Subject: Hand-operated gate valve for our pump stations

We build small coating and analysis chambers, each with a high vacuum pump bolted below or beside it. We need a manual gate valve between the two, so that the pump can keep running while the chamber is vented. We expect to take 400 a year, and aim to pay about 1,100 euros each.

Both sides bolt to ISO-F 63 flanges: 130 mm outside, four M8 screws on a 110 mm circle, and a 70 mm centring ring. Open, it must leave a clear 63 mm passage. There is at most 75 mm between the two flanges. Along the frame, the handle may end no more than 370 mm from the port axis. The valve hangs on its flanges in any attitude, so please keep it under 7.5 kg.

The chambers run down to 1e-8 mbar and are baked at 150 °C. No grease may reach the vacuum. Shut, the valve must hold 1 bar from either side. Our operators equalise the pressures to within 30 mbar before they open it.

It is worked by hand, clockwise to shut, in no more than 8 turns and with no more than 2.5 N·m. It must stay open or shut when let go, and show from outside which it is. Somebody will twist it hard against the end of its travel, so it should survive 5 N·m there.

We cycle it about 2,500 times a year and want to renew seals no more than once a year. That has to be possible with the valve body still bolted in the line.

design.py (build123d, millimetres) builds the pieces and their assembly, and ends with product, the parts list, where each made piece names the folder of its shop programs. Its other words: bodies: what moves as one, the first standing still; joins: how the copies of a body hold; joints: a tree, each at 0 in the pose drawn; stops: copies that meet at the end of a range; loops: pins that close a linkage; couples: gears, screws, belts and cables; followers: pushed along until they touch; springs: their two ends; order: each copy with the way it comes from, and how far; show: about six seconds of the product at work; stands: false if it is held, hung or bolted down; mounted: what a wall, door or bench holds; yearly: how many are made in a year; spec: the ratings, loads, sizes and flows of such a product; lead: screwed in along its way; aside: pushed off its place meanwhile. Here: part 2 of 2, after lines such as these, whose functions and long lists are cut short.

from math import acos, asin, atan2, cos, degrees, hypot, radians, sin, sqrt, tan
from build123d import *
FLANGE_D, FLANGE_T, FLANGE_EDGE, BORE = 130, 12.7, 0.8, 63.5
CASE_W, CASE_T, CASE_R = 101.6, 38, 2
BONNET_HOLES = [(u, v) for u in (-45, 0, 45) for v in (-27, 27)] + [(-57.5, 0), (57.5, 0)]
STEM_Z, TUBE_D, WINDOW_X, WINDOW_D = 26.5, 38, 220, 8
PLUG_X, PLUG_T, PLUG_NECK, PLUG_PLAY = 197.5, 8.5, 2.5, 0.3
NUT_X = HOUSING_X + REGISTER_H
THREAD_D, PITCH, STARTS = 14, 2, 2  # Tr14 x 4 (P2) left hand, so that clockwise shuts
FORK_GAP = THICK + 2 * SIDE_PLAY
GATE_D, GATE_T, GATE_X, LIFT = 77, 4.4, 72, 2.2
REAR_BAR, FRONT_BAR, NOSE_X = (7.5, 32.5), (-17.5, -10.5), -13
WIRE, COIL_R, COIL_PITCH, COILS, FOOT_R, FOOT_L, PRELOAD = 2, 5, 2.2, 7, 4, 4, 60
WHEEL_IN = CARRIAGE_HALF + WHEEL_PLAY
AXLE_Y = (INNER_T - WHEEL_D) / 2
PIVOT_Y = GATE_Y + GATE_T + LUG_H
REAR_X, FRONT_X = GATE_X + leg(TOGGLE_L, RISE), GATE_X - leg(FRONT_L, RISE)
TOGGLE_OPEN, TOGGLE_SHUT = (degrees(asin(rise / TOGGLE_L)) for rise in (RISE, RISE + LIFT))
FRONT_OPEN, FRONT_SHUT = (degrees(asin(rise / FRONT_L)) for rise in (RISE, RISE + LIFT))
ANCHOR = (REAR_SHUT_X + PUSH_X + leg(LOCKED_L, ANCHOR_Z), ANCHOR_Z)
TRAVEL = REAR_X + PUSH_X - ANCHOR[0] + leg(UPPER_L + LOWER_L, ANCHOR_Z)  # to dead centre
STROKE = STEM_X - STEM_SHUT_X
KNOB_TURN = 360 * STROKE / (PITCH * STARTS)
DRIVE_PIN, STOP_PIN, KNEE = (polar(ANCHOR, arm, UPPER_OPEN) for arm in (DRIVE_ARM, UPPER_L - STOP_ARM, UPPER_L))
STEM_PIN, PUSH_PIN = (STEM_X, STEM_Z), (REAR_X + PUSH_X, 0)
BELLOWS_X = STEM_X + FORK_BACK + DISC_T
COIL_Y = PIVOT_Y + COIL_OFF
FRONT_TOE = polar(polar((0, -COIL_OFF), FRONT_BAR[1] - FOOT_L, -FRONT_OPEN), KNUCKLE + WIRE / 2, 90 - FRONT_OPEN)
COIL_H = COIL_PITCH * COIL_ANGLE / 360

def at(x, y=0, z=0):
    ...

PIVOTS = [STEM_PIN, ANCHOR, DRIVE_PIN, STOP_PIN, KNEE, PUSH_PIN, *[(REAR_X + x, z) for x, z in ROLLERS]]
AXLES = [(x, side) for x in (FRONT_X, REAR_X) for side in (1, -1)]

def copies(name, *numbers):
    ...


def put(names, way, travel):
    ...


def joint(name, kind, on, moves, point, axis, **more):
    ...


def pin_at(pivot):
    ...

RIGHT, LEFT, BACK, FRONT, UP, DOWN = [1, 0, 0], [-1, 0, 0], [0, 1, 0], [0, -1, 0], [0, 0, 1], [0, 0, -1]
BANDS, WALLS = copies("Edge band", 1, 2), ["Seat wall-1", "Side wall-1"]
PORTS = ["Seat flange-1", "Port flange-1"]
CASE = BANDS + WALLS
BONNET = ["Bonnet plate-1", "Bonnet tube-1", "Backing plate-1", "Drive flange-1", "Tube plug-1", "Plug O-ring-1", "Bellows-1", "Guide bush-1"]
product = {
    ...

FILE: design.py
    "joins": [
        # TIG; of the beads only the case's outside stitches are drawn
        # Flanges, tube and stem disc are sealed on the vacuum side; the case's corners are fused right through, over a copper mandrel with argon behind
        *[[wall, port, "weld"] for wall, port in zip(WALLS, PORTS)],
        [*BANDS, "weld"],
        *[[band, wall, "weld"] for band in BANDS for wall in WALLS],
        *[["Body flange-1", wall, "weld"] for wall in CASE],
        *[[post, flange, "weld"] for post in copies("Post", 1, 2) for flange in PORTS],
        *[[f"Straight stitch-{n + 1}", other, "weld"] for n in range(4) for other in (WALLS[n // 2], "Body flange-1")],
        *[[f"Curved stitch-{n + 1}", other, "weld"] for n in range(4) for other in (WALLS[n // 2], PORTS[n // 2])],
        *[[dowel, "Body flange-1", "press"] for dowel in copies("Dowel", 1, 2)],
        *[["Bonnet tube-1", other, "weld"] for other in ("Bonnet plate-1", "Drive flange-1")],
        ["Stem disc-1", "Stem-1", "weld"],
        ["Bellows-1", "Tube plug-1", "weld"],  # micro-plasma; its moving end is welded to the stem disc too, and stands under springs
        *[[screw, "Knob-1", "glue"] for screw in ("Crank rod-1", "Set screw-1")],  # screwed in with thread lock
        ["Cross pin-1", "Lead screw-1", "press"],
        ["Cross pin-1", "Stem-1", "press"],
        *[[ring, "Drive nut-1", "press"] for ring in copies("Bearing inner ring", 1, 2)],
    ],
    "joints": [
        joint("knob", "hinge", "frame", "knob", at(NUT_X, 0, STEM_Z), LEFT, range=[0, KNOB_TURN], holds_by=["Drag ring-1", "Bearing housing-1"]),
        joint("stem", "slide", "frame", "stem", at(PLUG_X, 0, STEM_Z), LEFT, range=[0, STROKE]),
        joint("stem link", "hinge", "stem", "stem link", pin_at(STEM_PIN), BACK),
        joint("swing", "hinge", "frame", "upper links", pin_at(ANCHOR), BACK),
        joint("knee", "hinge", "upper links", "lower link", pin_at(KNEE), FRONT),
        joint("travel", "slide", "frame", "rear carriage", pin_at(PUSH_PIN), LEFT, range=[0, TRAVEL]),
        joint("fold", "hinge", "rear carriage", "carriage links", at(REAR_X, AXLE_Y), UP, range=[0, TOGGLE_SHUT - TOGGLE_OPEN]),
        joint("tilt", "hinge", "carriage links", "front carriage", at(GATE_X, PIVOT_Y), DOWN, range=[0, TOGGLE_SHUT - TOGGLE_OPEN + FRONT_SHUT - FRONT_OPEN]),
        # Off its rests the gate rocks freely, and its O-ring squares it on the seat; here it leans on the rear rest
        joint("rock", "hinge", "front carriage", "gate", at(GATE_X, PIVOT_Y), UP, range=[0, FRONT_SHUT - FRONT_OPEN]),
        *[joint(f"wheel {n}", "hinge", "front carriage" if x == FRONT_X else "rear carriage", f"wheel {n}", at(x, AXLE_Y, side * WHEEL_IN), UP)
          for n, (x, side) in enumerate(AXLES, 1)],
        *[joint(f"roller {n}", "hinge", "rear carriage", f"roller {n}", pin_at(pivot), BACK) for n, pivot in enumerate(PIVOTS[-2:], 1)],
    ],
    "couples": [
        {"follows": "stem", "drive": "knob", "ratio": PITCH * STARTS / 360, "between": ["Lead screw-1", "Drive nut-1"], "left": True, "starts": STARTS},
        # The wheels are pressed on this wall only while the gate seats; else they roll on the wall that they lean on
        *[{"follows": f"wheel {n}", "drive": "travel", "between": [f"Wheel-{n}", "Side wall-1"], "friction": True} for n in (1, 2, 3, 4)],
        {"follows": "roller 1", "drive": "travel", "between": ["Side roller-1", "Edge band-2"], "friction": True},  # the upper roller takes over while the valve opens
    ],
    "loops": [
        {"between": ["stem link", "upper links"], "at": pin_at(DRIVE_PIN), "axis": BACK},
        {"between": ["lower link", "rear carriage"], "at": pin_at(PUSH_PIN), "axis": BACK},
    ],
    "followers": [
        *[{"joint": name, "between": [f"Wheel-{n}", wall], "toward": -1} for n in (1, 2) for name, wall in (("tilt", f"Edge band-{n}"), ("fold", "Side wall-1"))],
        {"joint": "rock", "between": ["Gate-1", "Rear carriage-1"], "toward": 1},
    ],
    "stops": [
        {"joint": "knob", "at": 0, "between": ["Lead screw-1", "Drive nut-1"]},
        {"joint": "knob", "at": KNOB_TURN, "between": ["Lower link-1", "Link pin-4"]},
    ],
    "springs": [
        {"copy": "Bellows-1", "from": ["frame", at(PLUG_X, 0, STEM_Z)], "to": ["stem", at(BELLOWS_X, 0, STEM_Z)]},  # a seal that returns nothing
        {"copy": "Return spring-1",
         "from": ["front carriage", at(GATE_X + FRONT_TOE[0], COIL_Y + FRONT_TOE[1], -COIL_H / 2)],
         "to": ["rear carriage", at(REAR_X + REAR_BAR[0] + FOOT_L, (WIRE - FORK_GAP) / 2, COIL_H / 2)]},
    ],
    "order": [
        {"put": ["Side wall-1"]},
        put("Port flange-1", BACK, 10),
        *[put(band, FRONT, 10) for band in BANDS],
        {"group": "seat side", "steps": [{"put": ["Seat wall-1"]}, put("Seat flange-1", FRONT, 10)]},
        put("@seat side", FRONT, 10),
        put("Body flange-1", RIGHT, 10),
        put("Post-1", UP, 20),
        put("Post-2", DOWN, 20),
        put(copies("Straight stitch", 1, 2) + copies("Curved stitch", 1, 2), FRONT, 20),
        put(copies("Straight stitch", 3, 4) + copies("Curved stitch", 3, 4), BACK, 20),
        put(copies("Dowel", 1, 2), RIGHT, 15),
        {"group": "bonnet", "steps": [
            {"put": ["Bonnet plate-1"]},
            put("Bonnet tube-1", RIGHT, 10),
            put("Backing plate-1", RIGHT, 100),
            put("Drive flange-1", RIGHT, 20),
            {"group": "stem", "steps": [
                {"put": ["Stem-1"]},
                put("Stem disc-1", RIGHT, 80),
                put("Bellows-1", RIGHT, 80),
                put("Tube plug-1", RIGHT, 60),
                put("Plug O-ring-1", RIGHT, 60),
                put("Guide bush-1", RIGHT, 70),
                put("Lead screw-1", RIGHT, 20),
                put("Cross pin-1", UP, 40),
            ]},
            put("@stem", RIGHT, 90),
            put("Stem link-1", LEFT, 40),
            # The stem is pushed in until its fork stands out of the bonnet plate, and is pinned there
            *[{**put(name, way, 20), "aside": {piece: [STROKE, 0, 0] for piece in BONNET}} for name, way in (("Link pin-1", FRONT), ("E-ring-1", LEFT))],
            {"group": "nut", "steps": [
                {"put": ["Drive nut-1"]},
                put(["Bearing inner ring-1", "Bearing outer ring-1"], LEFT, 15),
                put(["Bearing inner ring-2", "Bearing outer ring-2"], RIGHT, 35),
            ]},
            {**put("@nut", RIGHT, 55), "lead": -PITCH * STARTS, "at": at(NUT_X, 0, STEM_Z)},
            put("Bearing housing-1", RIGHT, 55),
            *[{"put": [f"Housing screw-{n}"], "path": [[-15, 0, 0], [0, y, z]]} for n, (y, z) in enumerate(((0, 60), (-60, 0), (0, -60), (60, 0)), 1)],
            {"group": "knob", "steps": [{"put": ["Knob-1"]}, put("Drag ring-1", LEFT, 10)]},
            put("@knob", RIGHT, 30),
            put("Set screw-1", FRONT, 25),
            put("Crank rod-1", RIGHT, 15),
            put("Bonnet O-ring-1", LEFT, 30),
            put("Anchor shim-1", LEFT, 30),
            put("Anchor boss-1", LEFT, 30),
            put(copies("Anchor screw", 1, 2), LEFT, 30),
            put(copies("Upper link", 1, 2), LEFT, 30),
            put(copies("Link pin", 2, 3, 4), FRONT, 20),
            put(copies("E-ring", 2, 3, 4), LEFT, 15),
            {"group": "carriage", "steps": [
                {"put": ["Gate-1"]},
                put("Gate O-ring-1", FRONT, 5),
                put("Front carriage-1", BACK, 20),
                put(copies("Carriage link", 1, 2), BACK, 20),
                put("Return spring-1", BACK, 20),
                put("Central pin-1", UP, 70),
                put(copies("E-ring", 13, 14), BACK, 20),
                {"group": "rear", "steps": [
                    {"put": ["Rear carriage-1"]},
                    put(copies("Side roller", 1, 2), RIGHT, 20),
                    put("Lower link-1", RIGHT, 40),
                    put(copies("Link pin", 6, 7, 8), FRONT, 20),
                    put(copies("E-ring", 6, 7, 8), LEFT, 15),
                ]},
                put("@rear", RIGHT, 40),
                put(copies("Wheel", 1, 3), UP, 10),
                put(copies("Wheel", 2, 4), DOWN, 10),
                put(copies("Axle pin", 1, 3), UP, 35),
                put(copies("Axle pin", 2, 4), DOWN, 35),
                put(copies("E-ring", 9, 10, 11, 12), BACK, 20),
            ]},
            put("@carriage", LEFT, 40),
            put("Link pin-5", FRONT, 20),
            put("E-ring-5", LEFT, 12),
        ]},
        put("@bonnet", RIGHT, 125),
        *[{"put": [f"Bonnet screw-{n}"], "path": [[25, 0, 0], [0, -v, u]]} for n, (u, v) in enumerate(BONNET_HOLES, 1)],
    ],
    "show": [{"move": {"knob": KNOB_TURN}, "seconds": 3.5}, {"move": {"knob": 0}, "seconds": 3}],
    "stands": False,
    "mounted": PORTS,
    "spec": {
        "mates": [["Seat flange-1", "ISO-F63 flange", at(0, -CASE_T / 2 - FLANGE_T), FRONT], ["Port flange-1", "ISO-F63 flange", at(0, CASE_T / 2 + FLANGE_T), BACK]],
        "vacuum": [*CASE, "Seat flange-1", "Port flange-1", "Body flange-1", "Bonnet plate-1", "Bonnet tube-1", "Tube plug-1", "Bellows-1", "Stem disc-1", "Gate-1"],
        "mbar": 1e-8, "bake_c": 150, "grams": 6200,
        "flows": [{"of": "vacuum", "bar": 1, "in": at(0, -CASE_T / 2 - 6), "out": at(0, CASE_T / 2 + 6), "open": {"knob": 0}, "shut": {"knob": KNOB_TURN}, "bore": BORE}],
        "work": [{"drive": "knob", "by": "hand", "out": "travel", "travel": 73}],
        "loads": [{"joint": "knob", "newton_metres": 5}],  # a hand's full twist against either stop
    },
}
